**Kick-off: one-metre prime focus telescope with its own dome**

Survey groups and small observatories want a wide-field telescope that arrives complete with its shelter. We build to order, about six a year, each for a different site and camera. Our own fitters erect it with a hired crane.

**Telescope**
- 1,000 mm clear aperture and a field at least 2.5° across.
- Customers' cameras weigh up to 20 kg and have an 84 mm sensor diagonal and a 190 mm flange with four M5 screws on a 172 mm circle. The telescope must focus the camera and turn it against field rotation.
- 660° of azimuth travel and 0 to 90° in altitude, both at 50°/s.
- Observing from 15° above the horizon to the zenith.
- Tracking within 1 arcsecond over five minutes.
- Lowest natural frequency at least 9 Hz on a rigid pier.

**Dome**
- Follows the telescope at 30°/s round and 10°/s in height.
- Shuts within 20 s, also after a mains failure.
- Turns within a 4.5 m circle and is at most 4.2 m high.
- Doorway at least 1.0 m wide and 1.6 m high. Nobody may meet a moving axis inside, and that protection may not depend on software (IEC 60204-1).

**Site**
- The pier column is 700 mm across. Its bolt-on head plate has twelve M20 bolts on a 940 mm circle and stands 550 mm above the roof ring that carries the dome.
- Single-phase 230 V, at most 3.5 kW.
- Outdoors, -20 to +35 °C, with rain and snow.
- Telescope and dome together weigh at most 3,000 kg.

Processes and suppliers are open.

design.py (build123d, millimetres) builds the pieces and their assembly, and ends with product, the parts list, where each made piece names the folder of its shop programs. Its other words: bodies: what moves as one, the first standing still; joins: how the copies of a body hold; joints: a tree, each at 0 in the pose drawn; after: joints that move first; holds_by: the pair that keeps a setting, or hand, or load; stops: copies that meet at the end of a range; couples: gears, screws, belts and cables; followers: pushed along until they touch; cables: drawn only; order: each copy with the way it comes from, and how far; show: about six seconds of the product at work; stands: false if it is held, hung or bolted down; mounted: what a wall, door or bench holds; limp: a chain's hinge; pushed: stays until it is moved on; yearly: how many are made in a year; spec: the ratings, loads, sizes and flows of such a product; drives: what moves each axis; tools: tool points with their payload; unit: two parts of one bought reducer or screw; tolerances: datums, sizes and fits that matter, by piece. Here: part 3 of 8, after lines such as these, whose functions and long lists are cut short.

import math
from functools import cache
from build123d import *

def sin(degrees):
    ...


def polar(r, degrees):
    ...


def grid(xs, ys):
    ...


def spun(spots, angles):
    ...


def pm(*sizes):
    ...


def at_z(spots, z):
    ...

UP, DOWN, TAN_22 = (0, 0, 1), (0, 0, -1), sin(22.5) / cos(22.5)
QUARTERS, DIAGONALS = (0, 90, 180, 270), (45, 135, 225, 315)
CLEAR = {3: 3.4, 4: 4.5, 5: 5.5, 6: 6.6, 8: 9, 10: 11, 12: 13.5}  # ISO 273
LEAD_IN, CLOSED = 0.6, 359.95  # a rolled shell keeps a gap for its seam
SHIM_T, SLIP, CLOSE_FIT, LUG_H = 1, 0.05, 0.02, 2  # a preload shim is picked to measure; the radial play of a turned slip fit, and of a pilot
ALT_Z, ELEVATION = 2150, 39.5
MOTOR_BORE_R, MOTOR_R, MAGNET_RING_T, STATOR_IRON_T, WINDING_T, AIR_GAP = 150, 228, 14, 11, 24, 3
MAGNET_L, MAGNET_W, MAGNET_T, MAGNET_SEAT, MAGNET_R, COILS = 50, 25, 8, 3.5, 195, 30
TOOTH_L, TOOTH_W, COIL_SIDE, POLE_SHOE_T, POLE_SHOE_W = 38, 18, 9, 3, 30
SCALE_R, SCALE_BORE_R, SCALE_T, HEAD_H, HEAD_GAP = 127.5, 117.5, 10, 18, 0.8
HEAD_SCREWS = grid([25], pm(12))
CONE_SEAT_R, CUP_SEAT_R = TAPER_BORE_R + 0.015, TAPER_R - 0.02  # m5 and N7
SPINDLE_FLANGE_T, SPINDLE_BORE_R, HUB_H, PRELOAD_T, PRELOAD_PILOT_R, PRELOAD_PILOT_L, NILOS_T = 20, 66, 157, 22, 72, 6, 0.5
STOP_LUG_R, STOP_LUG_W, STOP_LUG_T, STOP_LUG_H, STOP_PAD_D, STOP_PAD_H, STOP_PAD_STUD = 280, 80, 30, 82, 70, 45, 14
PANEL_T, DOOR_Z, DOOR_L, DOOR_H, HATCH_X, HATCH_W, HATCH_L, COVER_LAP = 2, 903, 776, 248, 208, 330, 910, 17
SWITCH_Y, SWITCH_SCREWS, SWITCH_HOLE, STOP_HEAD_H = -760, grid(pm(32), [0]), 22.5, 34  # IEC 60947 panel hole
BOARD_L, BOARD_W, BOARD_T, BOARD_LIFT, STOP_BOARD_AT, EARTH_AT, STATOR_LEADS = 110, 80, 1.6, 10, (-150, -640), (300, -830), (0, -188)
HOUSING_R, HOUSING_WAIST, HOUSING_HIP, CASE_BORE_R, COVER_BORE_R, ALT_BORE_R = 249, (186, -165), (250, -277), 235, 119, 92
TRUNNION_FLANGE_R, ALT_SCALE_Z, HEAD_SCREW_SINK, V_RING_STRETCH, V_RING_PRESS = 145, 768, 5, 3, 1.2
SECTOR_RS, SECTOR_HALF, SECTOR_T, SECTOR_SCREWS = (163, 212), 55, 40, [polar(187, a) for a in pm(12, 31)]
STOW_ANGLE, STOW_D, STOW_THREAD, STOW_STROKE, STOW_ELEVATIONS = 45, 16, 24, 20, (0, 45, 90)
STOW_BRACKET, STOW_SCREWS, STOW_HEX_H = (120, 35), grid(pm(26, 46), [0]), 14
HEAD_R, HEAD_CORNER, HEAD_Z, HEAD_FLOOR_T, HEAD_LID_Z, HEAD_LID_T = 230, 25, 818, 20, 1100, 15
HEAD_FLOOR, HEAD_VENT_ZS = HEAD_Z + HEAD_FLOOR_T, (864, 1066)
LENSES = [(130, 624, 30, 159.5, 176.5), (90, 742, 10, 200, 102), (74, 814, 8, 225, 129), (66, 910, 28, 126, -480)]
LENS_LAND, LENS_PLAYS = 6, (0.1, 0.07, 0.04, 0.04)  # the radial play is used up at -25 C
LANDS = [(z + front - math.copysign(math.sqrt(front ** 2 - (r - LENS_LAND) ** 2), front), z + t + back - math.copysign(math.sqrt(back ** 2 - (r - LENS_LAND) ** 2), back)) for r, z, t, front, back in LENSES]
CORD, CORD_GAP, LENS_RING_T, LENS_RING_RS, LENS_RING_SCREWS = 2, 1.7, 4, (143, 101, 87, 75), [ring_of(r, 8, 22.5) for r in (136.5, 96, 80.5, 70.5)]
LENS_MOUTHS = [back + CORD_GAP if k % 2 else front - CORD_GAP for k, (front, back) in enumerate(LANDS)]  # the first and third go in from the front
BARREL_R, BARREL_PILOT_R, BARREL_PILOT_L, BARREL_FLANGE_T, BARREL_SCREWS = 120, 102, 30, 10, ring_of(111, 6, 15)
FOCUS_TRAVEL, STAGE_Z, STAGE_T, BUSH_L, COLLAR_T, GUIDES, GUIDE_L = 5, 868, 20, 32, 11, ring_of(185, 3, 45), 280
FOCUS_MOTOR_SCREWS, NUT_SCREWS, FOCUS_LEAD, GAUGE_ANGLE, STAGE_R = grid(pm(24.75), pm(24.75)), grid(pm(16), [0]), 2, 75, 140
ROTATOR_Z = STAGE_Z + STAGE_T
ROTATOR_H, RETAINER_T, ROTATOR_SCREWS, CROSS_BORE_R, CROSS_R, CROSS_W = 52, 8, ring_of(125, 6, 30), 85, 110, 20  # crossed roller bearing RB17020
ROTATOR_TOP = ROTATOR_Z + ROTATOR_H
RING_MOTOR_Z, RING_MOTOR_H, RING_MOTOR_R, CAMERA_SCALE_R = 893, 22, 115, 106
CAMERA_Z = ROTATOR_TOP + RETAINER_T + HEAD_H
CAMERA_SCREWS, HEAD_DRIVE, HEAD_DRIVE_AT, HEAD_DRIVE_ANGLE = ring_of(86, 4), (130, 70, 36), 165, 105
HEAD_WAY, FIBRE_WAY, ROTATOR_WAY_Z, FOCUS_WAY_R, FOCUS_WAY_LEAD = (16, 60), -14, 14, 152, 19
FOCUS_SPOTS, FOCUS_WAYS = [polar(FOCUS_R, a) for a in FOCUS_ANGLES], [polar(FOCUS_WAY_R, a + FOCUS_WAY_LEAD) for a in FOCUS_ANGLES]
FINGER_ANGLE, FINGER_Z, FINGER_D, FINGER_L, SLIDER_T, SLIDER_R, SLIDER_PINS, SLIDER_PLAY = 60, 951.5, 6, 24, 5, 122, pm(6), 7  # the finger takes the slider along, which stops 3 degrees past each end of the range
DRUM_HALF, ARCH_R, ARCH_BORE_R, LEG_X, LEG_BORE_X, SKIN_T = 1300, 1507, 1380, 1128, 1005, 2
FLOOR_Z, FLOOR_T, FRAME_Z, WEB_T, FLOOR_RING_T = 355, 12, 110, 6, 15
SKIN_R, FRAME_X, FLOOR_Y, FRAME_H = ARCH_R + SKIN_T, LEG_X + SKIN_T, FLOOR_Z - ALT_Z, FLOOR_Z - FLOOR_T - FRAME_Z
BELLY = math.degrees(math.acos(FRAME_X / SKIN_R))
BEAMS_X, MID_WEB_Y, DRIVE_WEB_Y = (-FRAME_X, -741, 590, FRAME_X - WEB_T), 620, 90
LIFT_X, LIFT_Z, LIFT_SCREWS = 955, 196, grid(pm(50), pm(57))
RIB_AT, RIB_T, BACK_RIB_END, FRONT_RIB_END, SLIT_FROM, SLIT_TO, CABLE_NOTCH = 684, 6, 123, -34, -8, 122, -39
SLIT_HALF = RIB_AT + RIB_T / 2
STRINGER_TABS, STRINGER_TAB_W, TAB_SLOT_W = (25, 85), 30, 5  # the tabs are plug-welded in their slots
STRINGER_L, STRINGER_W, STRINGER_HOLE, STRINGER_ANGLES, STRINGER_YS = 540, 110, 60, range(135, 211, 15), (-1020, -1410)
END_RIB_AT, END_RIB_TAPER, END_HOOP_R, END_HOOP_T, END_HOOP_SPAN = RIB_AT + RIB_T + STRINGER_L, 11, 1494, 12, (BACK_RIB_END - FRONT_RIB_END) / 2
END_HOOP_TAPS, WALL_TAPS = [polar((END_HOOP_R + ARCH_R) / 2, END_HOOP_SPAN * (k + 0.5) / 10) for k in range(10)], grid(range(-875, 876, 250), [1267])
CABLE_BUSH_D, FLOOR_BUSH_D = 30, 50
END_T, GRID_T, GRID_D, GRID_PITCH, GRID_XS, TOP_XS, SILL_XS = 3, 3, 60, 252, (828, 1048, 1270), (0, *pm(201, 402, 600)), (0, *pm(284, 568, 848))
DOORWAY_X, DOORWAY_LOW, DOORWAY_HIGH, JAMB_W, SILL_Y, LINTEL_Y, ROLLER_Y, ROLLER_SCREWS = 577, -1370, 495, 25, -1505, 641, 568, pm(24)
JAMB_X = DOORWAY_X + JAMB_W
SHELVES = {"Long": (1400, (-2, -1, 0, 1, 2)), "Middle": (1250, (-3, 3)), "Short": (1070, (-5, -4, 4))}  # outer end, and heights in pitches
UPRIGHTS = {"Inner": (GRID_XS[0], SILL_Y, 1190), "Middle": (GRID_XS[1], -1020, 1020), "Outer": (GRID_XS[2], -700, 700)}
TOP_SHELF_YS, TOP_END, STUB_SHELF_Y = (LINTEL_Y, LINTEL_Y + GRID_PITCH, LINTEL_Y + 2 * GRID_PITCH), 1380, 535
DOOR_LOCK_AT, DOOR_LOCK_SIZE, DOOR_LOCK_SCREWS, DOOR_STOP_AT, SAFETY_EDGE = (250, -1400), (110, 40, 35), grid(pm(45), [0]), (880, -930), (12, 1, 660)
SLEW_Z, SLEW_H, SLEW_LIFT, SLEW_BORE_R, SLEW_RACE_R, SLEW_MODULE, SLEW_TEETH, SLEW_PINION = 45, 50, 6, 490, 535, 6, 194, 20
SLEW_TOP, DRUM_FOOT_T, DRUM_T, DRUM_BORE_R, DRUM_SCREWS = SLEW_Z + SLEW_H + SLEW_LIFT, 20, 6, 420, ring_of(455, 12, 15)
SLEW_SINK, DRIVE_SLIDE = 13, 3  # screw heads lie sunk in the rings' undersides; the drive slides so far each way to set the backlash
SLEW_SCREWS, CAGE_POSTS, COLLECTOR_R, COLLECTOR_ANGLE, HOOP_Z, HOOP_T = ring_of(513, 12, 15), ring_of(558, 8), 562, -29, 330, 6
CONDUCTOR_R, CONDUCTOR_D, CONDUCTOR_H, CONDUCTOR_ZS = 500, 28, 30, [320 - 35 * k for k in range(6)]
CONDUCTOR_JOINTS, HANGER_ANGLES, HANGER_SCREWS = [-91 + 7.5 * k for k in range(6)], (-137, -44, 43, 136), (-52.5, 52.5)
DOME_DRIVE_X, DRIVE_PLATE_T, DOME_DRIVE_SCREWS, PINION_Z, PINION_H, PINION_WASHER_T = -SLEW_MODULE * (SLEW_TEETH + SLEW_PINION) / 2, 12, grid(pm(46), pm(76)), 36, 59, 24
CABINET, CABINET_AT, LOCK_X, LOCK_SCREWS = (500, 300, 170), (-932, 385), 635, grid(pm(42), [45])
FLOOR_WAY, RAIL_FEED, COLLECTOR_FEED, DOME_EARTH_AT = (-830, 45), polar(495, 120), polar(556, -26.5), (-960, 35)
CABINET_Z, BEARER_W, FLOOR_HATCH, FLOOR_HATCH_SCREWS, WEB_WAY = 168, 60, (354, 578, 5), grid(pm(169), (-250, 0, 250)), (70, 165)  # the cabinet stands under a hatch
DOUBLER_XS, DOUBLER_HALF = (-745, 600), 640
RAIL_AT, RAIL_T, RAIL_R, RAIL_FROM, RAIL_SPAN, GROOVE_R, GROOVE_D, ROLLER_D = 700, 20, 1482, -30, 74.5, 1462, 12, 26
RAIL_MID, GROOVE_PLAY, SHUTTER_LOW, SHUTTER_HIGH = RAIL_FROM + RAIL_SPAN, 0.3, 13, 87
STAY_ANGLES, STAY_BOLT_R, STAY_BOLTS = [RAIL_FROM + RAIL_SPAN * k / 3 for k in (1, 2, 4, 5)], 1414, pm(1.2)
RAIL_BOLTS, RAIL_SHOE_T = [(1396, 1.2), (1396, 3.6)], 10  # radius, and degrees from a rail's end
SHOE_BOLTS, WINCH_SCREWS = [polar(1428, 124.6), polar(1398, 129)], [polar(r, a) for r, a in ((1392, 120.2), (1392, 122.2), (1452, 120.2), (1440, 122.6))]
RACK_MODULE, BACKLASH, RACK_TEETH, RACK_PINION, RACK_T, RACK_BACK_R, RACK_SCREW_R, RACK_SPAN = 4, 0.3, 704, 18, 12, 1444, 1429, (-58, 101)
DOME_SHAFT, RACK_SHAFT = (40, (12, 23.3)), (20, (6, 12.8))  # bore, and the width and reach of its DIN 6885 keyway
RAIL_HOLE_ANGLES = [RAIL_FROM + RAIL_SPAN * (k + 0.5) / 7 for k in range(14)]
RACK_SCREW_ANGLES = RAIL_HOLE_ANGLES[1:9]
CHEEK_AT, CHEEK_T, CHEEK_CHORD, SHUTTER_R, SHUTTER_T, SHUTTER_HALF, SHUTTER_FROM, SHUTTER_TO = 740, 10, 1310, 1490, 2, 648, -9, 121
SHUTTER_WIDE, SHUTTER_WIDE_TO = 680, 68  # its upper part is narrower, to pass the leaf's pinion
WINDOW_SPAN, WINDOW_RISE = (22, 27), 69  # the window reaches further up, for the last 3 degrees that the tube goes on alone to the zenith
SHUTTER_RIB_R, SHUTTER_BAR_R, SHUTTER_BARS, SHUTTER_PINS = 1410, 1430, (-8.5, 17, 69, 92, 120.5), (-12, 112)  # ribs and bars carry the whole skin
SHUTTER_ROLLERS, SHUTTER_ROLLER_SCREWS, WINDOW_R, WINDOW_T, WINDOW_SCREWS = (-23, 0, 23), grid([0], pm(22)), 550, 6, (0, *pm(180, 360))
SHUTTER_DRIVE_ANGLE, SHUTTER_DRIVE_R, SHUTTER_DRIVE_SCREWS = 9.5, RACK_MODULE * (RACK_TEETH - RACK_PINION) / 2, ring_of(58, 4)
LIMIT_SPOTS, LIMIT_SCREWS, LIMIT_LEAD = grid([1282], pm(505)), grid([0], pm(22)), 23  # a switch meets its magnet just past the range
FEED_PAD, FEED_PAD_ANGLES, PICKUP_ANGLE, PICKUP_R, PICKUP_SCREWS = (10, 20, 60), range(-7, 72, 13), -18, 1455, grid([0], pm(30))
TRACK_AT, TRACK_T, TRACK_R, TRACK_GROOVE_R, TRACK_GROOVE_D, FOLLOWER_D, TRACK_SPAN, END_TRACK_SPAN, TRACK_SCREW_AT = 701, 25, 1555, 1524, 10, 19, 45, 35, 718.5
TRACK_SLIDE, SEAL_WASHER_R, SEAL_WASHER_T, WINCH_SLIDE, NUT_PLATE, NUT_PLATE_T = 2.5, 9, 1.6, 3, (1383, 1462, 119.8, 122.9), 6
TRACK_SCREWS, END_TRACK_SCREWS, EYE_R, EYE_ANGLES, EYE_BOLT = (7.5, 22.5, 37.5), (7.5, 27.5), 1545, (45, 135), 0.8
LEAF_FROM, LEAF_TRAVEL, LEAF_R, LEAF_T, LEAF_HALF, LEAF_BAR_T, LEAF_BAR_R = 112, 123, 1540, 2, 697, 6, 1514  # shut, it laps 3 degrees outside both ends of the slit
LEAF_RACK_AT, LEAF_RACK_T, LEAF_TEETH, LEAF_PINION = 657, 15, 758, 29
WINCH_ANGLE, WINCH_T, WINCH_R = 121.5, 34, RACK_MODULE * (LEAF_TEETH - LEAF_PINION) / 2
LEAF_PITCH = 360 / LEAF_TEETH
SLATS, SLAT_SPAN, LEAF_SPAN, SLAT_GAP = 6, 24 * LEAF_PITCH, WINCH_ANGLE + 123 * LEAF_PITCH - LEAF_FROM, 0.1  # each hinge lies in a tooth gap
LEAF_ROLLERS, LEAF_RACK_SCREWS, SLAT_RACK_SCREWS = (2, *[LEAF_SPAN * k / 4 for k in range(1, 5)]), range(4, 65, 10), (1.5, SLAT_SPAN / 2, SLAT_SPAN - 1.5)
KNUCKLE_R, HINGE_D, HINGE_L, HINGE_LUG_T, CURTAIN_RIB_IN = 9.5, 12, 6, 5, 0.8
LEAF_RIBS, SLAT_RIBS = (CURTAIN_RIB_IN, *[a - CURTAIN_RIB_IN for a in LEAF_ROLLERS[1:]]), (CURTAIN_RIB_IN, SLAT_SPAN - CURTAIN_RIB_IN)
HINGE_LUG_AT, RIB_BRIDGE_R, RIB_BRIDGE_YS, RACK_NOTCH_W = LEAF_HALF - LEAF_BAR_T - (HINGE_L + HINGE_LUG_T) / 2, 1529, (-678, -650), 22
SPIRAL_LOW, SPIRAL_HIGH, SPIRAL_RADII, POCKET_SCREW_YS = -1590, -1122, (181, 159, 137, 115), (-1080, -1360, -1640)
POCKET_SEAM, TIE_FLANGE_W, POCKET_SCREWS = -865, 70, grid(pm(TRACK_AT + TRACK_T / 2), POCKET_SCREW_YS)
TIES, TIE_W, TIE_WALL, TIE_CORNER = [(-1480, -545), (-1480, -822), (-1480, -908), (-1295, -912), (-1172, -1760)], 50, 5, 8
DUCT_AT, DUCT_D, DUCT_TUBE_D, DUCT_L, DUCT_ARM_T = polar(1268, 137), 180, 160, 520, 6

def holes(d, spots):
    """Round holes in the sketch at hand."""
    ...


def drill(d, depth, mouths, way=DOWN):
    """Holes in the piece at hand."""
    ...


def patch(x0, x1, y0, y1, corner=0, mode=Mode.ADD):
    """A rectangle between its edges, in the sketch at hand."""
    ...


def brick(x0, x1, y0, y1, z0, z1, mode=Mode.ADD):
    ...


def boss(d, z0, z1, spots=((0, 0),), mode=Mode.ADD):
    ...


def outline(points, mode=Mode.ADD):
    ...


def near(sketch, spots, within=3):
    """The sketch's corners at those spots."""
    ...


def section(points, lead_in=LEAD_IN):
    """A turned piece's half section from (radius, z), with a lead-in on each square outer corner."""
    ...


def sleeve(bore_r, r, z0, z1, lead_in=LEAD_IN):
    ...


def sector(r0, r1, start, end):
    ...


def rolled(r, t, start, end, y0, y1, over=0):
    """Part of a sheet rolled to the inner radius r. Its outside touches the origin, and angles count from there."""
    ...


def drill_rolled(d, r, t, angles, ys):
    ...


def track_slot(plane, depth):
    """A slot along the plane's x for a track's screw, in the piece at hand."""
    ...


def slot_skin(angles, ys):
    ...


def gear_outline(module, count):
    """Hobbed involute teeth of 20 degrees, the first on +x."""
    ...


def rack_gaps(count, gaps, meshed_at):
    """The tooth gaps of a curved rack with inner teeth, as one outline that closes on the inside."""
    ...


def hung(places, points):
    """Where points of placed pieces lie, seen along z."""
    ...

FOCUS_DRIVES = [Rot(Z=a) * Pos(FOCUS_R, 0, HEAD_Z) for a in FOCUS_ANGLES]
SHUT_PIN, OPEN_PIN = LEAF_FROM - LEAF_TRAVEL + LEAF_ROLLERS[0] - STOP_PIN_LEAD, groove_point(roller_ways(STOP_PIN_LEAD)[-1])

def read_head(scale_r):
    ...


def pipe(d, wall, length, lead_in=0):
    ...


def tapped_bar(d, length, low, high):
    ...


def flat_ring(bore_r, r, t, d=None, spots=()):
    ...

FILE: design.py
def lens_seat(k):
    """A lens's bore from its mouth to its shoulder, and the shoulder, as (radius, z)."""
    r, shoulder = LENSES[k][0], LANDS[k][1 - k % 2]
    return [(r + LENS_PLAYS[k], LENS_MOUTHS[k]), (r + LENS_PLAYS[k], shoulder), (r - LENS_LAND, shoulder)]


def make_front_barrel():
    first, second = lens_seat(0), lens_seat(1)
    (r1, z1), (r2, z2) = first[-1], second[-1]
    with BuildPart() as barrel:
        revolve(section([*first, (r1, z1 + 5), (r2, z2 - 3), *second[::-1], (BARREL_PILOT_R, LENS_MOUTHS[1]), (BARREL_PILOT_R, HEAD_Z), (BARREL_R, HEAD_Z),
                         (BARREL_R, z2 - 25), (LENS_RING_RS[0], z1), (LENS_RING_RS[0], LENS_MOUTHS[0])]))
        drill(5, 20, at_z(BARREL_SCREWS, HEAD_Z))
        drill(3, 10, at_z(LENS_RING_SCREWS[0], LENS_MOUTHS[0]), UP)
        drill(3, 10, at_z(LENS_RING_SCREWS[1], LENS_MOUTHS[1]))
    return barrel.part


def make_rear_barrel():
    """Its pilot passes through the head's floor and centres the front barrel"""
    third, fourth, pilot, nose, flange = lens_seat(2), lens_seat(3), BARREL_PILOT_R - SLIP, HEAD_FLOOR - BARREL_PILOT_L, HEAD_FLOOR + BARREL_FLANGE_T
    (r3, _), (r4, z4), recess = third[-1], fourth[-1], LENS_RING_RS[2] + 3
    with BuildPart() as barrel:
        revolve(section([*third, (r3, z4 - 5), (r4, z4 - 5), *fourth[::-1], (LENS_RING_RS[3], LENS_MOUTHS[3]), (LENS_RING_RS[3], flange), (BARREL_R, flange), (BARREL_R, HEAD_FLOOR),
                         (pilot, HEAD_FLOOR), (pilot, nose), (recess, nose), (recess, LENS_MOUTHS[2])]))
        drill(CLEAR[5], BARREL_FLANGE_T, at_z(BARREL_SCREWS, flange))
        drill(3, 10, at_z(LENS_RING_SCREWS[2], LENS_MOUTHS[2]), UP)
        drill(3, 10, at_z(LENS_RING_SCREWS[3], LENS_MOUTHS[3]))
    return barrel.part


def lens_ring(k):
    """Presses an O-ring on the lens's land"""
    return flat_ring(LENSES[k][0] - LENS_LAND, LENS_RING_RS[k], LENS_RING_T, CLEAR[3], LENS_RING_SCREWS[k])


def make_first_lens_ring():
    return lens_ring(0)


def make_second_lens_ring():
    return lens_ring(1)


def make_third_lens_ring():
    return lens_ring(2)


def make_fourth_lens_ring():
    return lens_ring(3)


def make_focus_stage():
    with BuildPart() as stage:
        with BuildSketch() as plan:
            Circle(STAGE_R)
            for x, y in GUIDES + FOCUS_SPOTS:
                SlotCenterPoint((x / 2, y / 2), (x, y), 48)
            fillet([v for v in plan.vertices() if abs(math.hypot(v.X, v.Y) - STAGE_R) < 0.01 and abs(v.Y) > 1], 8)
            holes(176, [(0, 0)])
            holes(22, GUIDES)  # ball bushing LME12UU
            holes(14, FOCUS_SPOTS)
            holes(CLEAR[4], hung(FOCUS_DRIVES, NUT_SCREWS))
            holes(5, ROTATOR_SCREWS)
        extrude(amount=STAGE_T)
    return stage.part


def make_rotator_housing():
    motor, bearing = RING_MOTOR_Z + RING_MOTOR_H - ROTATOR_Z, ROTATOR_H - CROSS_W
    with BuildPart() as housing:
        revolve(section([(RING_MOTOR_R + SLIP, 0), (135, 0), (135, ROTATOR_H), (CROSS_R + SLIP, ROTATOR_H), (CROSS_R + SLIP, bearing), (103, bearing), (103, motor), (RING_MOTOR_R + SLIP, motor)]))
        drill(CLEAR[5], ROTATOR_H, at_z(ROTATOR_SCREWS, ROTATOR_H))
        drill(9, 24, [(-135, 0, ROTATOR_WAY_Z)], (1, 0, 0))
    return housing.part


def make_bearing_retainer():
    with BuildPart() as ring:
        with BuildSketch():
            Circle(STAGE_R)
            holes(206, [(0, 0)])
            holes(CLEAR[5], ROTATOR_SCREWS)
            holes(4, read_head(CAMERA_SCALE_R))
            holes(5, [polar(SLIDER_R, FINGER_ANGLE + 180 + a) for a in SLIDER_PINS])
        extrude(amount=RETAINER_T)
    return ring.part


def make_camera_sleeve():
    shoulder, top = ROTATOR_TOP - RING_MOTOR_Z, CAMERA_Z - RING_MOTOR_Z
    with BuildPart() as tube:
        revolve(section([(78, 0), (CROSS_BORE_R - SLIP, 0), (CROSS_BORE_R - SLIP, shoulder), (92, shoulder), (92, shoulder + 2), (100 - SLIP, shoulder + 2), (100 - SLIP, top), (60, top), (60, top - 10), (78, top - 10)]))
        drill(5, 14, at_z(CAMERA_SCREWS, top))
        drill(FINGER_D, 23, [(*polar(100, FINGER_ANGLE), FINGER_Z - RING_MOTOR_Z)], (*polar(-1, FINGER_ANGLE), 0))
    return tube.part


def make_stop_slider():
    reach = SLIDER_PINS[1] + SLIDER_PLAY
    with BuildPart() as slider:
        with BuildSketch():
            add(sector(110, 136, -reach - 5, reach + 5))
            patch(101.5, 112, -4, 4)
            SlotArc(Edge.make_circle(SLIDER_R, start_angle=-reach, end_angle=reach), 6.4, mode=Mode.SUBTRACT)
        extrude(amount=SLIDER_T)
    return slider.part


# Dome frame

def make_floor_half():
    with BuildPart() as floor:
        with BuildSketch():
            patch(-FRAME_X, FRAME_X, 0, DRUM_HALF)
            holes(2 * DRUM_BORE_R, [(0, 0)])
            holes(CLEAR[10], DRUM_SCREWS)
            patch(DOME_DRIVE_X - 70, DOME_DRIVE_X + 70, -95, 95, 10, Mode.SUBTRACT)
            with Locations(CABINET_AT):
                RectangleRounded(FLOOR_HATCH[0] - 2 * COVER_LAP, FLOOR_HATCH[1] - 2 * COVER_LAP, 10, mode=Mode.SUBTRACT)
            holes(5, hung([Pos(CABINET_AT)], FLOOR_HATCH_SCREWS) + [DOME_EARTH_AT])
            holes(8, WALL_TAPS)
            holes(FLOOR_BUSH_D, [FLOOR_WAY])
            holes(14, [RAIL_FEED])
        extrude(amount=FLOOR_T)
    return floor.part


def make_floor_ring():
    """Doubles the floor from the drum out to the beams on both sides."""
    with BuildPart() as ring:
        with BuildSketch():
            patch(*DOUBLER_XS, -DOUBLER_HALF, DOUBLER_HALF, 100)
            holes(2 * DRUM_BORE_R, [(0, 0)])
            holes(CLEAR[10], DRUM_SCREWS)
            holes(30, [RAIL_FEED] + spun([polar(560, a) for a in (30, 45, 60)], QUARTERS) + grid([-660], pm(200, 350, 500)))  # the rails' feed, and plug welds
            patch(DOME_DRIVE_X - 70, DOME_DRIVE_X + 70, -95, 95, 10, Mode.SUBTRACT)
            patch(LOCK_X - 56, LOCK_X, -61, 61, 5, Mode.SUBTRACT)
        extrude(amount=FLOOR_RING_T)
    return ring.part


def make_floor_hatch():
    with BuildPart() as hatch:
        with BuildSketch():
            RectangleRounded(*FLOOR_HATCH[:2], 15)
            holes(CLEAR[5], FLOOR_HATCH_SCREWS)
        extrude(amount=FLOOR_HATCH[2])
    return hatch.part


def make_cabinet_bearer():
    return flat_bar(BEAMS_X[0] + WEB_T, BEAMS_X[1], -BEARER_W / 2, BEARER_W / 2, FLOOR_T, 5, [(CABINET_AT[0], 0)])


def make_drum_flange():
    return flat_ring(DRUM_BORE_R, SLEW_BORE_R - DRUM_T - 0.2, DRUM_FOOT_T, 10, DRUM_SCREWS)


def make_ring_drum():
    with BuildPart() as drum:
        add(rolled(SLEW_BORE_R - DRUM_T, DRUM_T, 0, CLOSED, 0, FLOOR_Z - FLOOR_T - SLEW_TOP - DRUM_FOOT_T))
        middle = FLOOR_Z - FLOOR_T - sum(CONDUCTOR_ZS) / 6
        drill_rolled(CLEAR[5], SLEW_BORE_R - DRUM_T, DRUM_T, [a - 90 for a in HANGER_ANGLES], [middle + z for z in HANGER_SCREWS])
    return drum.part


def make_drum_foot():
    return flat_ring(SLEW_BORE_R - 16, SLEW_RACE_R - 2, DRUM_FOOT_T, 12, SLEW_SCREWS)


def make_floor_beam():
    with BuildPart() as beam:
        with BuildSketch():
            patch(-DRUM_HALF, DRUM_HALF, 0, FRAME_H)
            holes(40, grid(pm(160), [FRAME_H - 60]))
        extrude(amount=WEB_T)
    return beam.part


def end_web(x0, x1, lift_x=None, way_x=None):
    with BuildPart() as web:
        with BuildSketch() as plan:
            patch(x0 + WEB_T, x1, 0, FRAME_H)
            if way_x:
                holes(WEB_WAY[0], [(way_x, WEB_WAY[1])])
            if lift_x:
                with Locations((lift_x, LIFT_Z - FRAME_Z)):
                    RectangleRounded(152, 86, 6, mode=Mode.SUBTRACT)
                    holes(32, grid(pm(113), pm(38)))
                    holes(CLEAR[6], LIFT_SCREWS + grid((-25, 0, 25), pm(57)))
                with Locations(*grid([lift_x + x for x in pm(75)], (0, FRAME_H))):
                    SlotOverall(36, 12, mode=Mode.SUBTRACT)  # drain notches
                if lift_x < 0:
                    fillet(near(plan, [(x1, FRAME_H)]), 40)
        extrude(amount=WEB_T)
    return web.part


def make_left_web():
    return end_web(*BEAMS_X[:2], -LIFT_X)


def make_drive_web():
    """Braces the beam that the dome's drive hangs on"""
    return end_web(*BEAMS_X[:2], way_x=FLOOR_WAY[0])


def make_middle_web():
    return end_web(*BEAMS_X[1:3])


def make_right_web():
    return end_web(*BEAMS_X[2:], LIFT_X)


def make_drive_plate():
    with BuildPart() as plate:
        with BuildSketch():
            patch(-135, 66, -130, 130, 10)
            SlotCenterToCenter(2 * DRIVE_SLIDE, 90.4, mode=Mode.SUBTRACT)
            with Locations(*DOME_DRIVE_SCREWS):
                SlotCenterToCenter(2 * DRIVE_SLIDE, 12, mode=Mode.SUBTRACT)
        extrude(amount=DRIVE_PLATE_T)
    return plate.part


def pinion(module, count, width, bore, key):
    with BuildPart() as wheel:
        with BuildSketch():
            outline(gear_outline(module, count))
            holes(bore, [(0, 0)])
            patch(0, key[1], -key[0] / 2, key[0] / 2, mode=Mode.SUBTRACT)
        extrude(amount=width)
    return wheel.part


def make_dome_pinion():
    return pinion(SLEW_MODULE, SLEW_PINION, PINION_H, *DOME_SHAFT)


def make_pinion_washer():
    with BuildPart() as washer:
        revolve(sleeve(6.75, 49, 0, PINION_WASHER_T, 1))
    return washer.part


def make_cage_post():
    return tapped_bar(25, HOOP_Z - SLEW_Z - SLEW_H, 12, 6)


def make_collector_post():
    return tapped_bar(20, HOOP_Z - SLEW_Z - SLEW_H, 12, 6)


def make_cage_hoop():
    return flat_ring(545, 573, HOOP_T, CLEAR[6], CAGE_POSTS + [polar(COLLECTOR_R, COLLECTOR_ANGLE)])


def make_lock_plate():
    with BuildPart() as plate:
        with BuildSketch():
            RectangleRounded(110, 120, 5)
            holes(6, LOCK_SCREWS)
        extrude(amount=FLOOR_RING_T)
    return plate.part


# Dome shell. The wall of the near end, and the brush seals round the aperture shutter, are left off

def dome_outline(r, x):
    with BuildSketch(mode=Mode.PRIVATE) as shape:
        Circle(r)
        patch(-x, x, FLOOR_Y, 0)
    return shape.sketch


def stringer_places(side):
    """Where the stringers cross the back rib or the front one, in the rib's plane."""
    legs = [Pos(-LEG_X if side < 0 else LEG_X - STRINGER_W, y) for y in STRINGER_YS]
    return [Rot(Z=a) * Pos(ARCH_R - STRINGER_W) for a in STRINGER_ANGLES] * (side < 0) + legs


def arch_rib(start, end, side, inner=True):
    """An inner rib carries the rails' shoes, and an end rib runs out to a point."""
    tip = start if side < 0 else end
    knee = (side * LEG_BORE_X, -math.sqrt(ARCH_BORE_R ** 2 - LEG_BORE_X ** 2))
    middle, leg = (ARCH_R + ARCH_BORE_R) / 2, side * (LEG_X + LEG_BORE_X) / 2
    with BuildPart() as rib:
        with BuildSketch() as plan:
            add(dome_outline(ARCH_R, LEG_X))
            add(dome_outline(ARCH_BORE_R, LEG_BORE_X), mode=Mode.SUBTRACT)
            add(sector(1000, 2400, start, end), mode=Mode.INTERSECT)
            fillet(near(plan, [knee]), 100)
            if inner:
                holes(CLEAR[8], SHOE_BOLTS if side < 0 else turned_over(SHOE_BOLTS))
            else:
                outline([polar(END_HOOP_R, tip), polar(ARCH_BORE_R - 20, tip - side * END_RIB_TAPER), polar(ARCH_BORE_R - 80, tip + side)], Mode.SUBTRACT)
            holes(12, grid([leg], range(-1730, -1000, 126)) + [polar(middle, 132.5 + 5 * k) for k in range(18 * (side < 0))])
            for at in stringer_places(side):
                with Locations(*[at * Pos(x) for x in STRINGER_TABS]):
                    Rectangle(STRINGER_TAB_W + 0.6, TAB_SLOT_W, mode=Mode.SUBTRACT)
            if inner and side > 0:
                holes(26, [polar(ARCH_R - 9, CABLE_NOTCH)])
        extrude(amount=RIB_T)
    return rib.part


def turned_over(spots):
    """Spots at the rails' upper end, as they lie at the lower."""
    return spun([(x, -y) for x, y in spots], [2 * RAIL_MID])


def make_back_rib():
    return arch_rib(BACK_RIB_END, 270, -1)


def make_front_rib():
    return arch_rib(-90, FRONT_RIB_END, 1)


def make_back_end_rib():
    return arch_rib(BACK_RIB_END, 270, -1, False)


def make_front_end_rib():
    return arch_rib(-90, FRONT_RIB_END, 1, False)

def make_end_hoop():
    with BuildPart() as hoop:
        with BuildSketch():
            add(sector(END_HOOP_R, ARCH_R, 0, END_HOOP_SPAN))
            holes(5, END_HOOP_TAPS)
        extrude(amount=END_HOOP_T)
    return hoop.part


def flat_bar(x0, x1, y0, y1, t, d=None, spots=()):
    with BuildPart() as bar:
        with BuildSketch():
            patch(x0, x1, y0, y1)
            if d:
                holes(d, spots)
        extrude(amount=t)
    return bar.part


def make_stringer():
    with BuildPart() as bar:
        with BuildSketch():
            patch(0, STRINGER_W, 0, STRINGER_L)
            for x in STRINGER_TABS:
                patch(x - STRINGER_TAB_W / 2, x + STRINGER_TAB_W / 2, -RIB_T, STRINGER_L + RIB_T)
            holes(CABLE_BUSH_D, [(STRINGER_W / 2, STRINGER_HOLE)])
        extrude(amount=GRID_T)
    return bar.part


def make_leg_skin():
    return flat_bar(-DRUM_HALF, DRUM_HALF, FLOOR_Y, -SKIN_R * sin(BELLY), SKIN_T)


def make_pocket_skin():
    with BuildPart() as skin:
        add(make_leg_skin())
        for x, y in POCKET_SCREWS:
            track_slot(Plane.XY.shift_origin((x, y, 0)), SKIN_T)
    return skin.part


def make_back_belly():
    with BuildPart() as skin:
        add(rolled(ARCH_R, SKIN_T, 0, BELLY, -DRUM_HALF, DRUM_HALF))
    return skin.part


def make_front_belly():
    with BuildPart() as skin:
        add(rolled(ARCH_R, SKIN_T, 0, BELLY, -DRUM_HALF, DRUM_HALF))
        add(rolled(ARCH_R, SKIN_T, BELLY + SLIT_FROM, BELLY + 1, -SLIT_HALF, SLIT_HALF, 1), mode=Mode.SUBTRACT)
        slot_skin([BELLY - a for a in END_TRACK_SCREWS], pm(TRACK_SCREW_AT))
    return skin.part


def make_arch_skin():
    with BuildPart() as skin:
        add(rolled(ARCH_R, SKIN_T, 0, 2 * TRACK_SPAN, 0, DRUM_HALF - SLIT_HALF))
        slot_skin([k * TRACK_SPAN + a for k in (0, 1) for a in TRACK_SCREWS], [TRACK_SCREW_AT - SLIT_HALF])
    return skin.part


def make_roof_skin():
    with BuildPart() as skin:
        add(rolled(ARCH_R, SKIN_T, 0, 180 - SLIT_TO, -SLIT_HALF, SLIT_HALF))
        add(rolled(ARCH_R, SKIN_T, -1, 1.3, SHUTTER_HALF, SLIT_HALF + 1, 1), mode=Mode.SUBTRACT)  # for the leaf's pinion
    return skin.part


def end_wall(y0, y1):
    with BuildPart() as wall:
        with BuildSketch():
            add(dome_outline(ARCH_R, LEG_X))
            patch(-TRACK_R, TRACK_R, y0, y1, mode=Mode.INTERSECT)
            patch(-DOORWAY_X, DOORWAY_X, DOORWAY_LOW, DOORWAY_HIGH, mode=Mode.SUBTRACT)
            holes(SWITCH_HOLE, [DOOR_STOP_AT])
            holes(CLEAR[5], hung([Pos(DOOR_STOP_AT)], SWITCH_SCREWS))
        extrude(amount=END_T)
    return wall.part


def make_lower_wall():
    return end_wall(FLOOR_Y, 0)


def make_upper_wall():
    return end_wall(0, TRACK_R)


def grid_rib(start, end, crossings, from_wall):
    """A rib of the end wall, slotted half way where another crosses it. Its edge y = 0 lies on the wall."""
    with BuildPart() as rib:
        with BuildSketch():
            patch(start, end, 0, GRID_D)
            for x in crossings:
                if start < x < end:
                    patch(x - GRID_T / 2 - 0.2, x + GRID_T / 2 + 0.2, *((0, GRID_D / 2) if from_wall else (GRID_D / 2, GRID_D)), mode=Mode.SUBTRACT)
        extrude(amount=GRID_T)
    return rib.part


def shelf(kind):
    return grid_rib(JAMB_X, SHELVES[kind][0], GRID_XS, True)


def upright(kind):
    return grid_rib(*UPRIGHTS[kind][1:], [GRID_PITCH * k for k in range(-5, 5)], False)


def make_long_shelf():
    return shelf("Long")


def make_middle_shelf():
    return shelf("Middle")


def make_short_shelf():
    return shelf("Short")


def make_stub_shelf():
    return grid_rib(JAMB_X, GRID_XS[0] - GRID_T / 2, (), True)


def make_top_shelf():
    return grid_rib(-TOP_XS[-1] + GRID_T / 2, TOP_XS[-1] - GRID_T / 2, TOP_XS, True)


def make_sill_shelf():
    return grid_rib(-LEG_X, LEG_X, (), True)


def make_inner_upright():
    return upright("Inner")


def make_middle_upright():
    return upright("Middle")


def make_outer_upright():
    return upright("Outer")


def make_top_upright():
    return grid_rib(LINTEL_Y - 10, TOP_END, TOP_SHELF_YS, False)


def make_sill_upright():
    return grid_rib(FLOOR_Y, SILL_Y - GRID_T, (), False)


def make_door_jamb():
    with BuildPart() as jamb:
        with BuildSketch():
            Rectangle(JAMB_W, GRID_D)
        extrude(amount=LINTEL_Y - 10 - SILL_Y)
        drill(CLEAR[6], JAMB_W, [(JAMB_W / 2, 0, ROLLER_Y - SILL_Y + z) for z in ROLLER_SCREWS], (-1, 0, 0))
    return jamb.part


def make_door_sill():
    with BuildPart() as sill:
        with BuildSketch():
            patch(-DOORWAY_X, DOORWAY_X, SILL_Y, DOORWAY_LOW)
            with Locations(*grid(pm(440), [DOORWAY_LOW - 38])):
                SlotOverall(180, 16, mode=Mode.SUBTRACT)
            with Locations(*grid(pm(480), [DOORWAY_LOW - 48])):
                SlotOverall(56, 8, rotation=90, mode=Mode.SUBTRACT)
            holes(5, hung([Pos(DOOR_LOCK_AT)], DOOR_LOCK_SCREWS))
        extrude(amount=WEB_T)
    return sill.part


# Shutters

def make_shutter_rail():
    with BuildPart() as rail:
        with BuildSketch():
            add(sector(ARCH_BORE_R, RAIL_R, 0, RAIL_SPAN))
            holes(8, [polar(r, a) for r, end in RAIL_BOLTS for a in (end, RAIL_SPAN - end)] + [polar(RACK_SCREW_R, a - RAIL_FROM) for a in RAIL_HOLE_ANGLES[:7]])
            holes(8, [polar(STAY_BOLT_R, a - RAIL_FROM + b) for a in STAY_ANGLES[:2] for b in STAY_BOLTS])
            holes(6, [polar(GROOVE_R, a) for end in (SHUTTER_PINS[0] - RAIL_FROM, SHUTTER_PINS[1] - RAIL_MID) for a in (end, RAIL_SPAN - end)])
        extrude(amount=RAIL_T)
        extrude(Pos(Z=RAIL_T) * sector(GROOVE_R - ROLLER_D / 2 - GROOVE_PLAY, GROOVE_R + ROLLER_D / 2 + GROOVE_PLAY, -1, RAIL_SPAN + 1), GROOVE_D, dir=DOWN, mode=Mode.SUBTRACT)
    return rail.part


def rail_bolts(end, way):
    return [polar(r, end + way * a) for r, a in RAIL_BOLTS]


def make_rail_shoe():
    end = RAIL_MID + RAIL_SPAN
    with BuildPart() as shoe:
        with BuildSketch():
            add(sector(ARCH_BORE_R, RAIL_R, end - 5, end + 12))
            outline([polar(RAIL_R + 10, end + 3.5), polar(1402, end + 12), polar(1402, end + 14), polar(1600, end + 14), polar(1600, end + 3.5)], Mode.SUBTRACT)
            holes(CLEAR[8], rail_bolts(end, -1) + SHOE_BOLTS)
            for width, spots in ((27, [polar(WINCH_R, WINCH_ANGLE)]), (8, WINCH_SCREWS)):
                with Locations(*spots):
                    SlotCenterToCenter(2 * WINCH_SLIDE, width, rotation=WINCH_ANGLE, mode=Mode.SUBTRACT)
        extrude(amount=RAIL_SHOE_T)
    return shoe.part


def make_nut_plate():
    """Slides with the leaf's gearmotor, behind the shoe"""
    with BuildPart() as plate:
        with BuildSketch():
            add(sector(*NUT_PLATE))
            holes(27, [polar(WINCH_R, WINCH_ANGLE)])
            holes(6, WINCH_SCREWS)
        extrude(amount=NUT_PLATE_T)
    return plate.part


def make_rail_splice():
    with BuildPart() as splice:
        with BuildSketch():
            add(sector(ARCH_BORE_R, 1440, RAIL_MID - 4.6, RAIL_MID + 4.6))
            holes(CLEAR[8], rail_bolts(RAIL_MID, -1) + rail_bolts(RAIL_MID, 1))
        extrude(amount=RAIL_SHOE_T)
    return splice.part


def make_rail_stay():
    """Ties a rail to the skin above it"""
    with BuildPart() as stay:
        with BuildSketch():
            add(sector(ARCH_BORE_R, ARCH_R, -1.8, 1.8))
            holes(CLEAR[8], [polar(STAY_BOLT_R, a) for a in STAY_BOLTS])
        extrude(amount=RAIL_SHOE_T)
    return stay.part


def make_feed_pad():
    thick, wide, long = FEED_PAD
    with BuildPart() as pad:
        brick(-thick / 2, thick / 2, -wide / 2, wide / 2, -long / 2, long / 2)
        drill(5, thick, [(-thick / 2, 0, 0)], (1, 0, 0))
    return pad.part


def make_shutter_rack():
    pitch, tip_r = 360 / RACK_TEETH, RACK_MODULE * (RACK_TEETH / 2 - 1)
    with BuildPart() as rack:
        with BuildSketch():
            add(sector(tip_r, RACK_BACK_R, SHUTTER_DRIVE_ANGLE + (RACK_SPAN[0] - 1) * pitch, SHUTTER_DRIVE_ANGLE + RACK_SPAN[1] * pitch))
            outline(rack_gaps(RACK_TEETH, range(*RACK_SPAN), SHUTTER_DRIVE_ANGLE), Mode.SUBTRACT)
            holes(CLEAR[8], [polar(RACK_SCREW_R, a) for a in RACK_SCREW_ANGLES])
        extrude(amount=RACK_T)
    return rack.part


def make_shutter_pinion():
    return pinion(RACK_MODULE, RACK_PINION, 16, *RACK_SHAFT)


def make_leaf_pinion():
    return pinion(RACK_MODULE, LEAF_PINION, 20, *RACK_SHAFT)


def make_shutter_cheek():
    """Drawn with the optical axis along x."""
    motor = Rot(Z=SHUTTER_DRIVE_ANGLE - ELEVATION) * Pos(SHUTTER_DRIVE_R, 0)
    with BuildPart() as cheek:
        with BuildSketch():
            Circle(SHUTTER_R)
            patch(CHEEK_CHORD, TRACK_R, -TRACK_R, TRACK_R, mode=Mode.INTERSECT)
            add(sector(SHUTTER_DRIVE_R - 5, SHUTTER_R - 30, SHUTTER_DRIVE_ANGLE - ELEVATION - 1, -21))
            with Locations(motor):
                Circle(72)
            with Locations(*LIMIT_SPOTS):
                RectangleRounded(70, 100, 8)
            with Locations(*grid([CHEEK_CHORD + 62], pm(350))):
                SlotOverall(95, 12, mode=Mode.SUBTRACT)
            holes(11, grid([1410], (-210, 0, 210)))
            holes(26, hung([motor], [(0, 0)]))
            holes(6, hung([motor], SHUTTER_DRIVE_SCREWS))
            holes(28.2, [polar(GROOVE_R, a) for a in SHUTTER_ROLLERS])
            holes(5, hung([Rot(Z=a) * Pos(GROOVE_R, 0) for a in SHUTTER_ROLLERS], SHUTTER_ROLLER_SCREWS) + hung([Pos(s) for s in LIMIT_SPOTS], LIMIT_SCREWS))
            holes(5, hung([Rot(Z=PICKUP_ANGLE) * Pos(PICKUP_R, 0)], PICKUP_SCREWS))
        extrude(amount=CHEEK_T)
        drill(5, 14, [(CHEEK_CHORD, y, CHEEK_T / 2) for y in WINDOW_SCREWS], (1, 0, 0))
    return cheek.part


def make_inner_cheek():
    """Stands on the window plate, and runs on as a rib to both ends of the skin"""
    with BuildPart() as cheek:
        with BuildSketch():
            Circle(SHUTTER_R)
            patch(CHEEK_CHORD, TRACK_R, -TRACK_R, TRACK_R, mode=Mode.INTERSECT)
            add(sector(SHUTTER_RIB_R, SHUTTER_R, SHUTTER_FROM - ELEVATION, SHUTTER_TO - ELEVATION))
        extrude(amount=WEB_T)
    return cheek.part


def make_shutter_bar():
    return flat_bar(SHUTTER_BAR_R, SHUTTER_R, WEB_T - SHUTTER_HALF, SHUTTER_HALF - WEB_T, WEB_T)


def make_shutter_skin():
    middle = ELEVATION - SHUTTER_FROM
    with BuildPart() as skin:
        add(rolled(SHUTTER_R, SHUTTER_T, 0, SHUTTER_TO - SHUTTER_FROM, -SHUTTER_HALF, SHUTTER_HALF))
        add(rolled(SHUTTER_R, SHUTTER_T, 0, SHUTTER_WIDE_TO - SHUTTER_FROM, -SHUTTER_WIDE, SHUTTER_WIDE))
        add(rolled(SHUTTER_R, SHUTTER_T, middle - WINDOW_SPAN[0], middle + WINDOW_SPAN[1], -WINDOW_R - 20, WINDOW_R + 20, 1), mode=Mode.SUBTRACT)
    return skin.part


def make_window_plate():
    with BuildPart() as plate:
        with BuildSketch():
            RectangleRounded(1380, 2 * (SHUTTER_HALF - WEB_T), 20)
            Rectangle(760, 2 * (CHEEK_AT + CHEEK_T))
            with Locations((-WINDOW_RISE / 2, 0)):  # -x is up
                SlotCenterToCenter(WINDOW_RISE, 2 * WINDOW_R, mode=Mode.SUBTRACT)
            holes(CLEAR[5], grid(WINDOW_SCREWS, pm(CHEEK_AT + CHEEK_T / 2)))
        extrude(amount=WINDOW_T)
    return plate.part


def track_groove(start, end):
    return sector(TRACK_GROOVE_R - FOLLOWER_D / 2 - GROOVE_PLAY, TRACK_GROOVE_R + FOLLOWER_D / 2 + GROOVE_PLAY, start, end)


def track(arc, screws, pins=()):
    with BuildPart() as rail:
        with BuildSketch():
            add(sector(SKIN_R, TRACK_R, 0, arc))
            holes(6, [polar(EYE_R, a) for a in (EYE_BOLT, arc - EYE_BOLT)] + [polar(TRACK_GROOVE_R, a) for a in pins])
        extrude(amount=TRACK_T)
        extrude(Pos(Z=TRACK_T) * track_groove(-1, arc + 1), TRACK_GROOVE_D, dir=DOWN, mode=Mode.SUBTRACT)
        for a in screws:
            drill(6, 17, [(*polar(SKIN_R - 0.01, a), TRACK_AT + TRACK_T - TRACK_SCREW_AT)], (*polar(1, a), 0))
    return rail.part


def make_track():
    return track(TRACK_SPAN, TRACK_SCREWS)


def make_end_track():
    return track(END_TRACK_SPAN, END_TRACK_SCREWS, (-SHUT_PIN, END_TRACK_SPAN + SHUT_PIN))


def make_lifting_eye():
    with BuildPart() as eye:
        with BuildSketch():
            patch(EYE_R - 12, TRACK_R + 2, -34, 34, 4)
            with Locations((TRACK_R + 6, 0)):
                Circle(24)
            holes(14, [(TRACK_R + 14, 0)])
            holes(CLEAR[6], [polar(EYE_R, a) for a in pm(EYE_BOLT)])
        extrude(amount=WEB_T)
    return eye.part


def spiral():
    """The curtain's way from the track down into its magazine."""
    x = -TRACK_GROOVE_R
    with BuildLine(mode=Mode.PRIVATE) as way:
        Line((x, 20), (x, SPIRAL_LOW))
        for k, r in enumerate(SPIRAL_RADII):
            side, y0, y1 = (-1, SPIRAL_HIGH, SPIRAL_LOW) if k % 2 else (1, SPIRAL_LOW, SPIRAL_HIGH)
            ThreePointArc((x, y0), (x + side * r, y0 - side * r), (x + 2 * side * r, y0))
            x += 2 * side * r
            Line((x, y0), (x, y1))
    return way.wire()


def pocket_side(y0, y1, screws=(), pins=()):
    """Grooved on both faces, so that one piece serves either side."""
    with BuildPart() as plate:
        with BuildSketch() as plan:
            patch(-TRACK_R, -FRAME_X, FLOOR_Y, 0)
            holes(2 * SKIN_R, [(0, 0)])
            fillet(near(plan, [(-TRACK_R, FLOOR_Y)]), 200)
            with Locations(*TIES):
                RectangleRounded(TIE_W + 0.4, TIE_W + 0.4, 7, mode=Mode.SUBTRACT)
            patch(-TRACK_R, 0, y0, y1, mode=Mode.INTERSECT)
        extrude(amount=TRACK_T)
        for z in (0, TRACK_T - TRACK_GROOVE_D):
            with BuildSketch(Plane.XY.offset(z)):
                SlotArc(spiral(), FOLLOWER_D + 2 * GROOVE_PLAY)
            extrude(amount=TRACK_GROOVE_D, dir=UP, mode=Mode.SUBTRACT)
        if screws:
            drill(6, 17, [(-FRAME_X, y, TRACK_T / 2) for y in screws], (-1, 0, 0))
            drill(6, TRACK_T, at_z(pins, TRACK_T))
    return plate.part


def make_pocket_plate():
    return pocket_side(FLOOR_Y, POCKET_SEAM, POCKET_SCREW_YS, [OPEN_PIN])


def make_pocket_head():
    return pocket_side(POCKET_SEAM, 0)


def make_tie_flange():
    with BuildPart() as flange:
        with BuildSketch():
            RectangleRounded(TIE_FLANGE_W, TIE_FLANGE_W, 10)
            RectangleRounded(TIE_W + 2 * SLIP, TIE_W + 2 * SLIP, TIE_CORNER, mode=Mode.SUBTRACT)
        extrude(amount=WEB_T)
    return flange.part


def make_pocket_tie():
    with BuildPart() as tie:
        with BuildSketch():
            RectangleRounded(TIE_W, TIE_W, TIE_CORNER)
            RectangleRounded(TIE_W - 2 * TIE_WALL, TIE_W - 2 * TIE_WALL, TIE_CORNER - TIE_WALL, mode=Mode.SUBTRACT)
        extrude(amount=2 * (TRACK_AT + TRACK_T + WEB_T))
    return tie.part


def curtain_skin(start, end, screws):
    with BuildPart() as skin:
        add(rolled(LEAF_R, LEAF_T, 0, end - SLAT_GAP - start, -LEAF_HALF, LEAF_HALF))
        drill_rolled(CLEAR[5], LEAF_R, LEAF_T, [a - start for a in screws], [LEAF_RACK_AT + LEAF_RACK_T / 2])
    return skin.part


def make_leaf_skin():
    return curtain_skin(0, LEAF_SPAN, LEAF_RACK_SCREWS)


def make_slat_skin():
    return curtain_skin(SLAT_GAP, SLAT_SPAN, SLAT_RACK_SCREWS)


def curtain_bar(start, end, knuckle, d, bores, t):
    with BuildPart() as bar:
        with BuildSketch():
            add(sector(LEAF_BAR_R, LEAF_R, start, end))
            with Locations(polar(TRACK_GROOVE_R, knuckle)):
                Circle(KNUCKLE_R)
            holes(d, [polar(TRACK_GROOVE_R, a) for a in bores])
        extrude(amount=t)
    return bar.part


def make_leaf_bar():
    return curtain_bar(0, LEAF_SPAN - 2 * SLAT_GAP, LEAF_SPAN, 8, LEAF_ROLLERS, LEAF_BAR_T)


def make_slat_bar():
    return curtain_bar(0.6, SLAT_SPAN - 2 * SLAT_GAP, SLAT_SPAN, 8, [SLAT_SPAN], LEAF_BAR_T)


def make_hinge_lug():
    """Swings on the sleeve of the roller ahead"""
    return curtain_bar(2 * SLAT_GAP, 2.5, 0, HINGE_D, [0], HINGE_LUG_T)


def curtain_rib(half):
    with BuildPart() as rib:
        with BuildSketch() as plan:
            patch(LEAF_BAR_R, LEAF_R, -half, half)
            patch(LEAF_BAR_R, RIB_BRIDGE_R, *RIB_BRIDGE_YS, mode=Mode.SUBTRACT)
            fillet(near(plan, grid([RIB_BRIDGE_R], RIB_BRIDGE_YS)), 4)
        extrude(amount=WEB_T)
    return rib.part


def make_curtain_rib():
    return curtain_rib(LEAF_HALF - LEAF_BAR_T)


def make_hinge_rib():
    return curtain_rib(HINGE_LUG_AT)


def curtain_rack(end, meshed, screws, ribs):
    """Its ends are eased, so that the slats can hang straight."""
    tip_r, gaps = RACK_MODULE * (LEAF_TEETH / 2 - 1), range(-round(meshed / LEAF_PITCH) - 1, round((end - meshed) / LEAF_PITCH) + 2)
    with BuildPart() as rack:
        with BuildSketch():
            add(sector(tip_r, LEAF_R, SLAT_GAP, end - SLAT_GAP))
            outline(rack_gaps(LEAF_TEETH, gaps, meshed), Mode.SUBTRACT)
            for a in ribs:
                outline(spun([(RIB_BRIDGE_R - 0.5, -RACK_NOTCH_W / 2), (TRACK_R, -RACK_NOTCH_W / 2), (TRACK_R, RACK_NOTCH_W / 2), (RIB_BRIDGE_R - 0.5, RACK_NOTCH_W / 2)], [a]), Mode.SUBTRACT)
        extrude(amount=LEAF_RACK_T)
        for a in screws:
            drill(5, 10, [(*polar(LEAF_R, a), LEAF_RACK_T / 2)], (*polar(-1, a), 0))
    return rack.part


def make_leaf_rack():
    return curtain_rack(LEAF_SPAN, WINCH_ANGLE - LEAF_FROM, LEAF_RACK_SCREWS, LEAF_RIBS)


def make_slat_rack():
    return curtain_rack(SLAT_SPAN, 0, SLAT_RACK_SCREWS, SLAT_RIBS)


def make_duct_arm():
    with BuildPart() as arm:
        with BuildSketch():
            root = polar(1395, 128)
            SlotCenterPoint([(a + b) / 2 for a, b in zip(DUCT_AT, root)], root, 140)
            with Locations(DUCT_AT):
                Circle(DUCT_D / 2 - 2)
            add(sector(1390, 1445, 123.8, 128))
            holes(CLEAR[8], SHOE_BOLTS)
        extrude(amount=DUCT_ARM_T)
    return arm.part


def make_duct_cap():
    return flat_ring(4, DUCT_D / 2, GRID_T)


def make_air_duct():
    """A capped tube; its blower, hose and outlets are left out"""
    return pipe(DUCT_TUBE_D, GRID_T, DUCT_L)


# Bought parts

@cache
def screw(standard, d, length):
    """ISO 4762 cap screw or ISO 7380 button head."""
    if standard == "ISO4762":
        r, high, key = {3: 5.5, 4: 7, 5: 8.5, 6: 10, 8: 13, 10: 16, 12: 18}[d] / 2, d, {3: 2.5, 4: 3, 5: 4, 6: 5, 8: 6, 10: 8, 12: 10}[d]
        head = [(r, 0), (r, 0.9 * high), (0.9 * r, high)]
    else:
        r, high, key = {4: 7.6, 5: 9.5, 6: 10.5, 8: 14}[d] / 2, 0.55 * d, {4: 2.5, 5: 3, 6: 4, 8: 5}[d]
        head = [(r, 0), (r, 0.15 * high), (0.5 * r, high)]
    with BuildPart() as bolt:
        with BuildSketch(Plane.XZ):
            outline([(0, -length), (d / 2 - 0.5, -length), (d / 2, 0.5 - length), (d / 2, 0), *head, (0, high)])
        revolve()
        with BuildSketch(Plane.XY.offset(high)):
            RegularPolygon(key / 2, 6, major_radius=False)
        extrude(amount=-0.55 * high, mode=Mode.SUBTRACT)
    return bolt.part


def hexagon(across, z0, z1):
    with BuildSketch(Plane.XY.offset(z0), mode=Mode.PRIVATE) as shape:
        RegularPolygon(across / 2, 6, major_radius=False)
    extrude(shape.sketch, z1 - z0)


def nut(d, across, high):
    with BuildPart() as part:
        hexagon(across, 0, high)
        boss(d, 0, high, mode=Mode.SUBTRACT)
    return part.part


def standoff():
    with BuildPart() as spacer:
        hexagon(5.5, 0, BOARD_LIFT)
        boss(3, -6, 0)
        drill(3, 7, [(0, 0, BOARD_LIFT)])
    return spacer.part


def ring(bore_r, r, width):
    with BuildPart() as part:
        revolve(sleeve(bore_r, r, 0, width))
    return part.part


def bearing(bore_r, r, width, outer):
    race = (bore_r + r) / 2
    return ring(race + 0.03, r, width) if outer else ring(bore_r, race, width)


def nilos_ring():
    """Clamped beside the cone; its lip runs on the cup's face."""
    with BuildPart() as shield:
        with BuildSketch(Plane.XZ):
            outline([(CONE_SEAT_R + 0.1, 0), (112, 0), (114, 0.8), (135, 0.8), (135, 0.05), (135.5, 0.05), (135.5, 1.3), (113.8, 1.3), (111.8, NILOS_T), (CONE_SEAT_R + 0.1, NILOS_T)])
        revolve()
    return shield.part


def grease_nipple():
    with BuildPart() as nipple:
        hexagon(9, 0, 4)
        revolve(section([(0, -6), (4, -6), (4, 0), (2.4, 0), (2.4, 7), (3.25, 8), (3.25, 10), (0, 10)], 0.4))
    return nipple.part


def stop_pad():
    with BuildPart() as pad:
        revolve(section([(0, -STOP_PAD_STUD), (6, -STOP_PAD_STUD), (6, 0), (STOP_PAD_D / 2, 0), (STOP_PAD_D / 2, STOP_PAD_H), (0, STOP_PAD_H)], 1))
    return pad.part


def magnet():
    with BuildPart() as block:
        brick(-MAGNET_L / 2, MAGNET_L / 2, -MAGNET_W / 2, MAGNET_W / 2, 0, MAGNET_T)
        boss(CLEAR[4], 0, MAGNET_T, mode=Mode.SUBTRACT)
        boss(8, MAGNET_SEAT, MAGNET_T, mode=Mode.SUBTRACT)
    return block.part


def winding():
    """Coils on the iron teeth of a yoke; the teeth's shoes face the magnets."""
    with BuildPart() as coils:
        revolve(sleeve(166, MOTOR_R, 0, POLE_SHOE_T))
        with BuildSketch():
            with PolarLocations(MAGNET_R, COILS):
                RectangleRounded(TOOTH_L + 2 * COIL_SIDE, TOOTH_W + 2 * COIL_SIDE, COIL_SIDE + 3)
            patch(-16, 16, 1 - MOTOR_R, -MAGNET_R)  # terminals
        extrude(amount=WINDING_T - POLE_SHOE_T)
        with BuildSketch():
            with PolarLocations(MAGNET_R, COILS):
                Rectangle(MAGNET_L, POLE_SHOE_W)
        extrude(amount=WINDING_T)
    return coils.part


def encoder_head(d=CLEAR[4]):
    with BuildPart() as head:
        brick(0, 32, -18, 18, 0, HEAD_H)
        drill(d, HEAD_H, at_z(HEAD_SCREWS, HEAD_H))
    return head.part


def v_ring():
    """Drawn free: it is stretched over the trunnion's flange, and its lip presses on the bearing block"""
    r = TRUNNION_FLANGE_R - V_RING_STRETCH
    with BuildPart() as seal:
        with BuildSketch(Plane.XZ):
            outline([(r, -20), (r + 10, -20), (r + 13, -9), (r + 6, -7), (r + 13, V_RING_PRESS - 2.5), (r + 13, V_RING_PRESS), (r, -6)])
        revolve()
    return seal.part


def plunger_body():
    """Its z counts outward from the bracket's face."""
    with BuildPart() as body:
        hexagon(27, 0, STOW_HEX_H)
        boss(STOW_THREAD, -STOW_BRACKET[1], 0)
        boss(STOW_D + 0.06, -STOW_BRACKET[1], STOW_HEX_H, mode=Mode.SUBTRACT)
        boss(STOW_D + 3.1, 6 - STOW_STROKE, 10, mode=Mode.SUBTRACT)
    return body.part


def plunger_pin():
    tip, knob, r = SECTOR_RS[1] + 1.5 - HOUSING_R, STOW_HEX_H + STOW_STROKE, STOW_D / 2 - 0.02
    with BuildPart() as pin:
        revolve(section([(0, tip), (r, tip), (r, 6), (r + 1.5, 6), (r + 1.5, 10), (r, 10), (r, knob), (11, knob), (11, knob + 18), (16.5, knob + 18), (16.5, knob + 28), (0, knob + 28)]))
    return pin.part
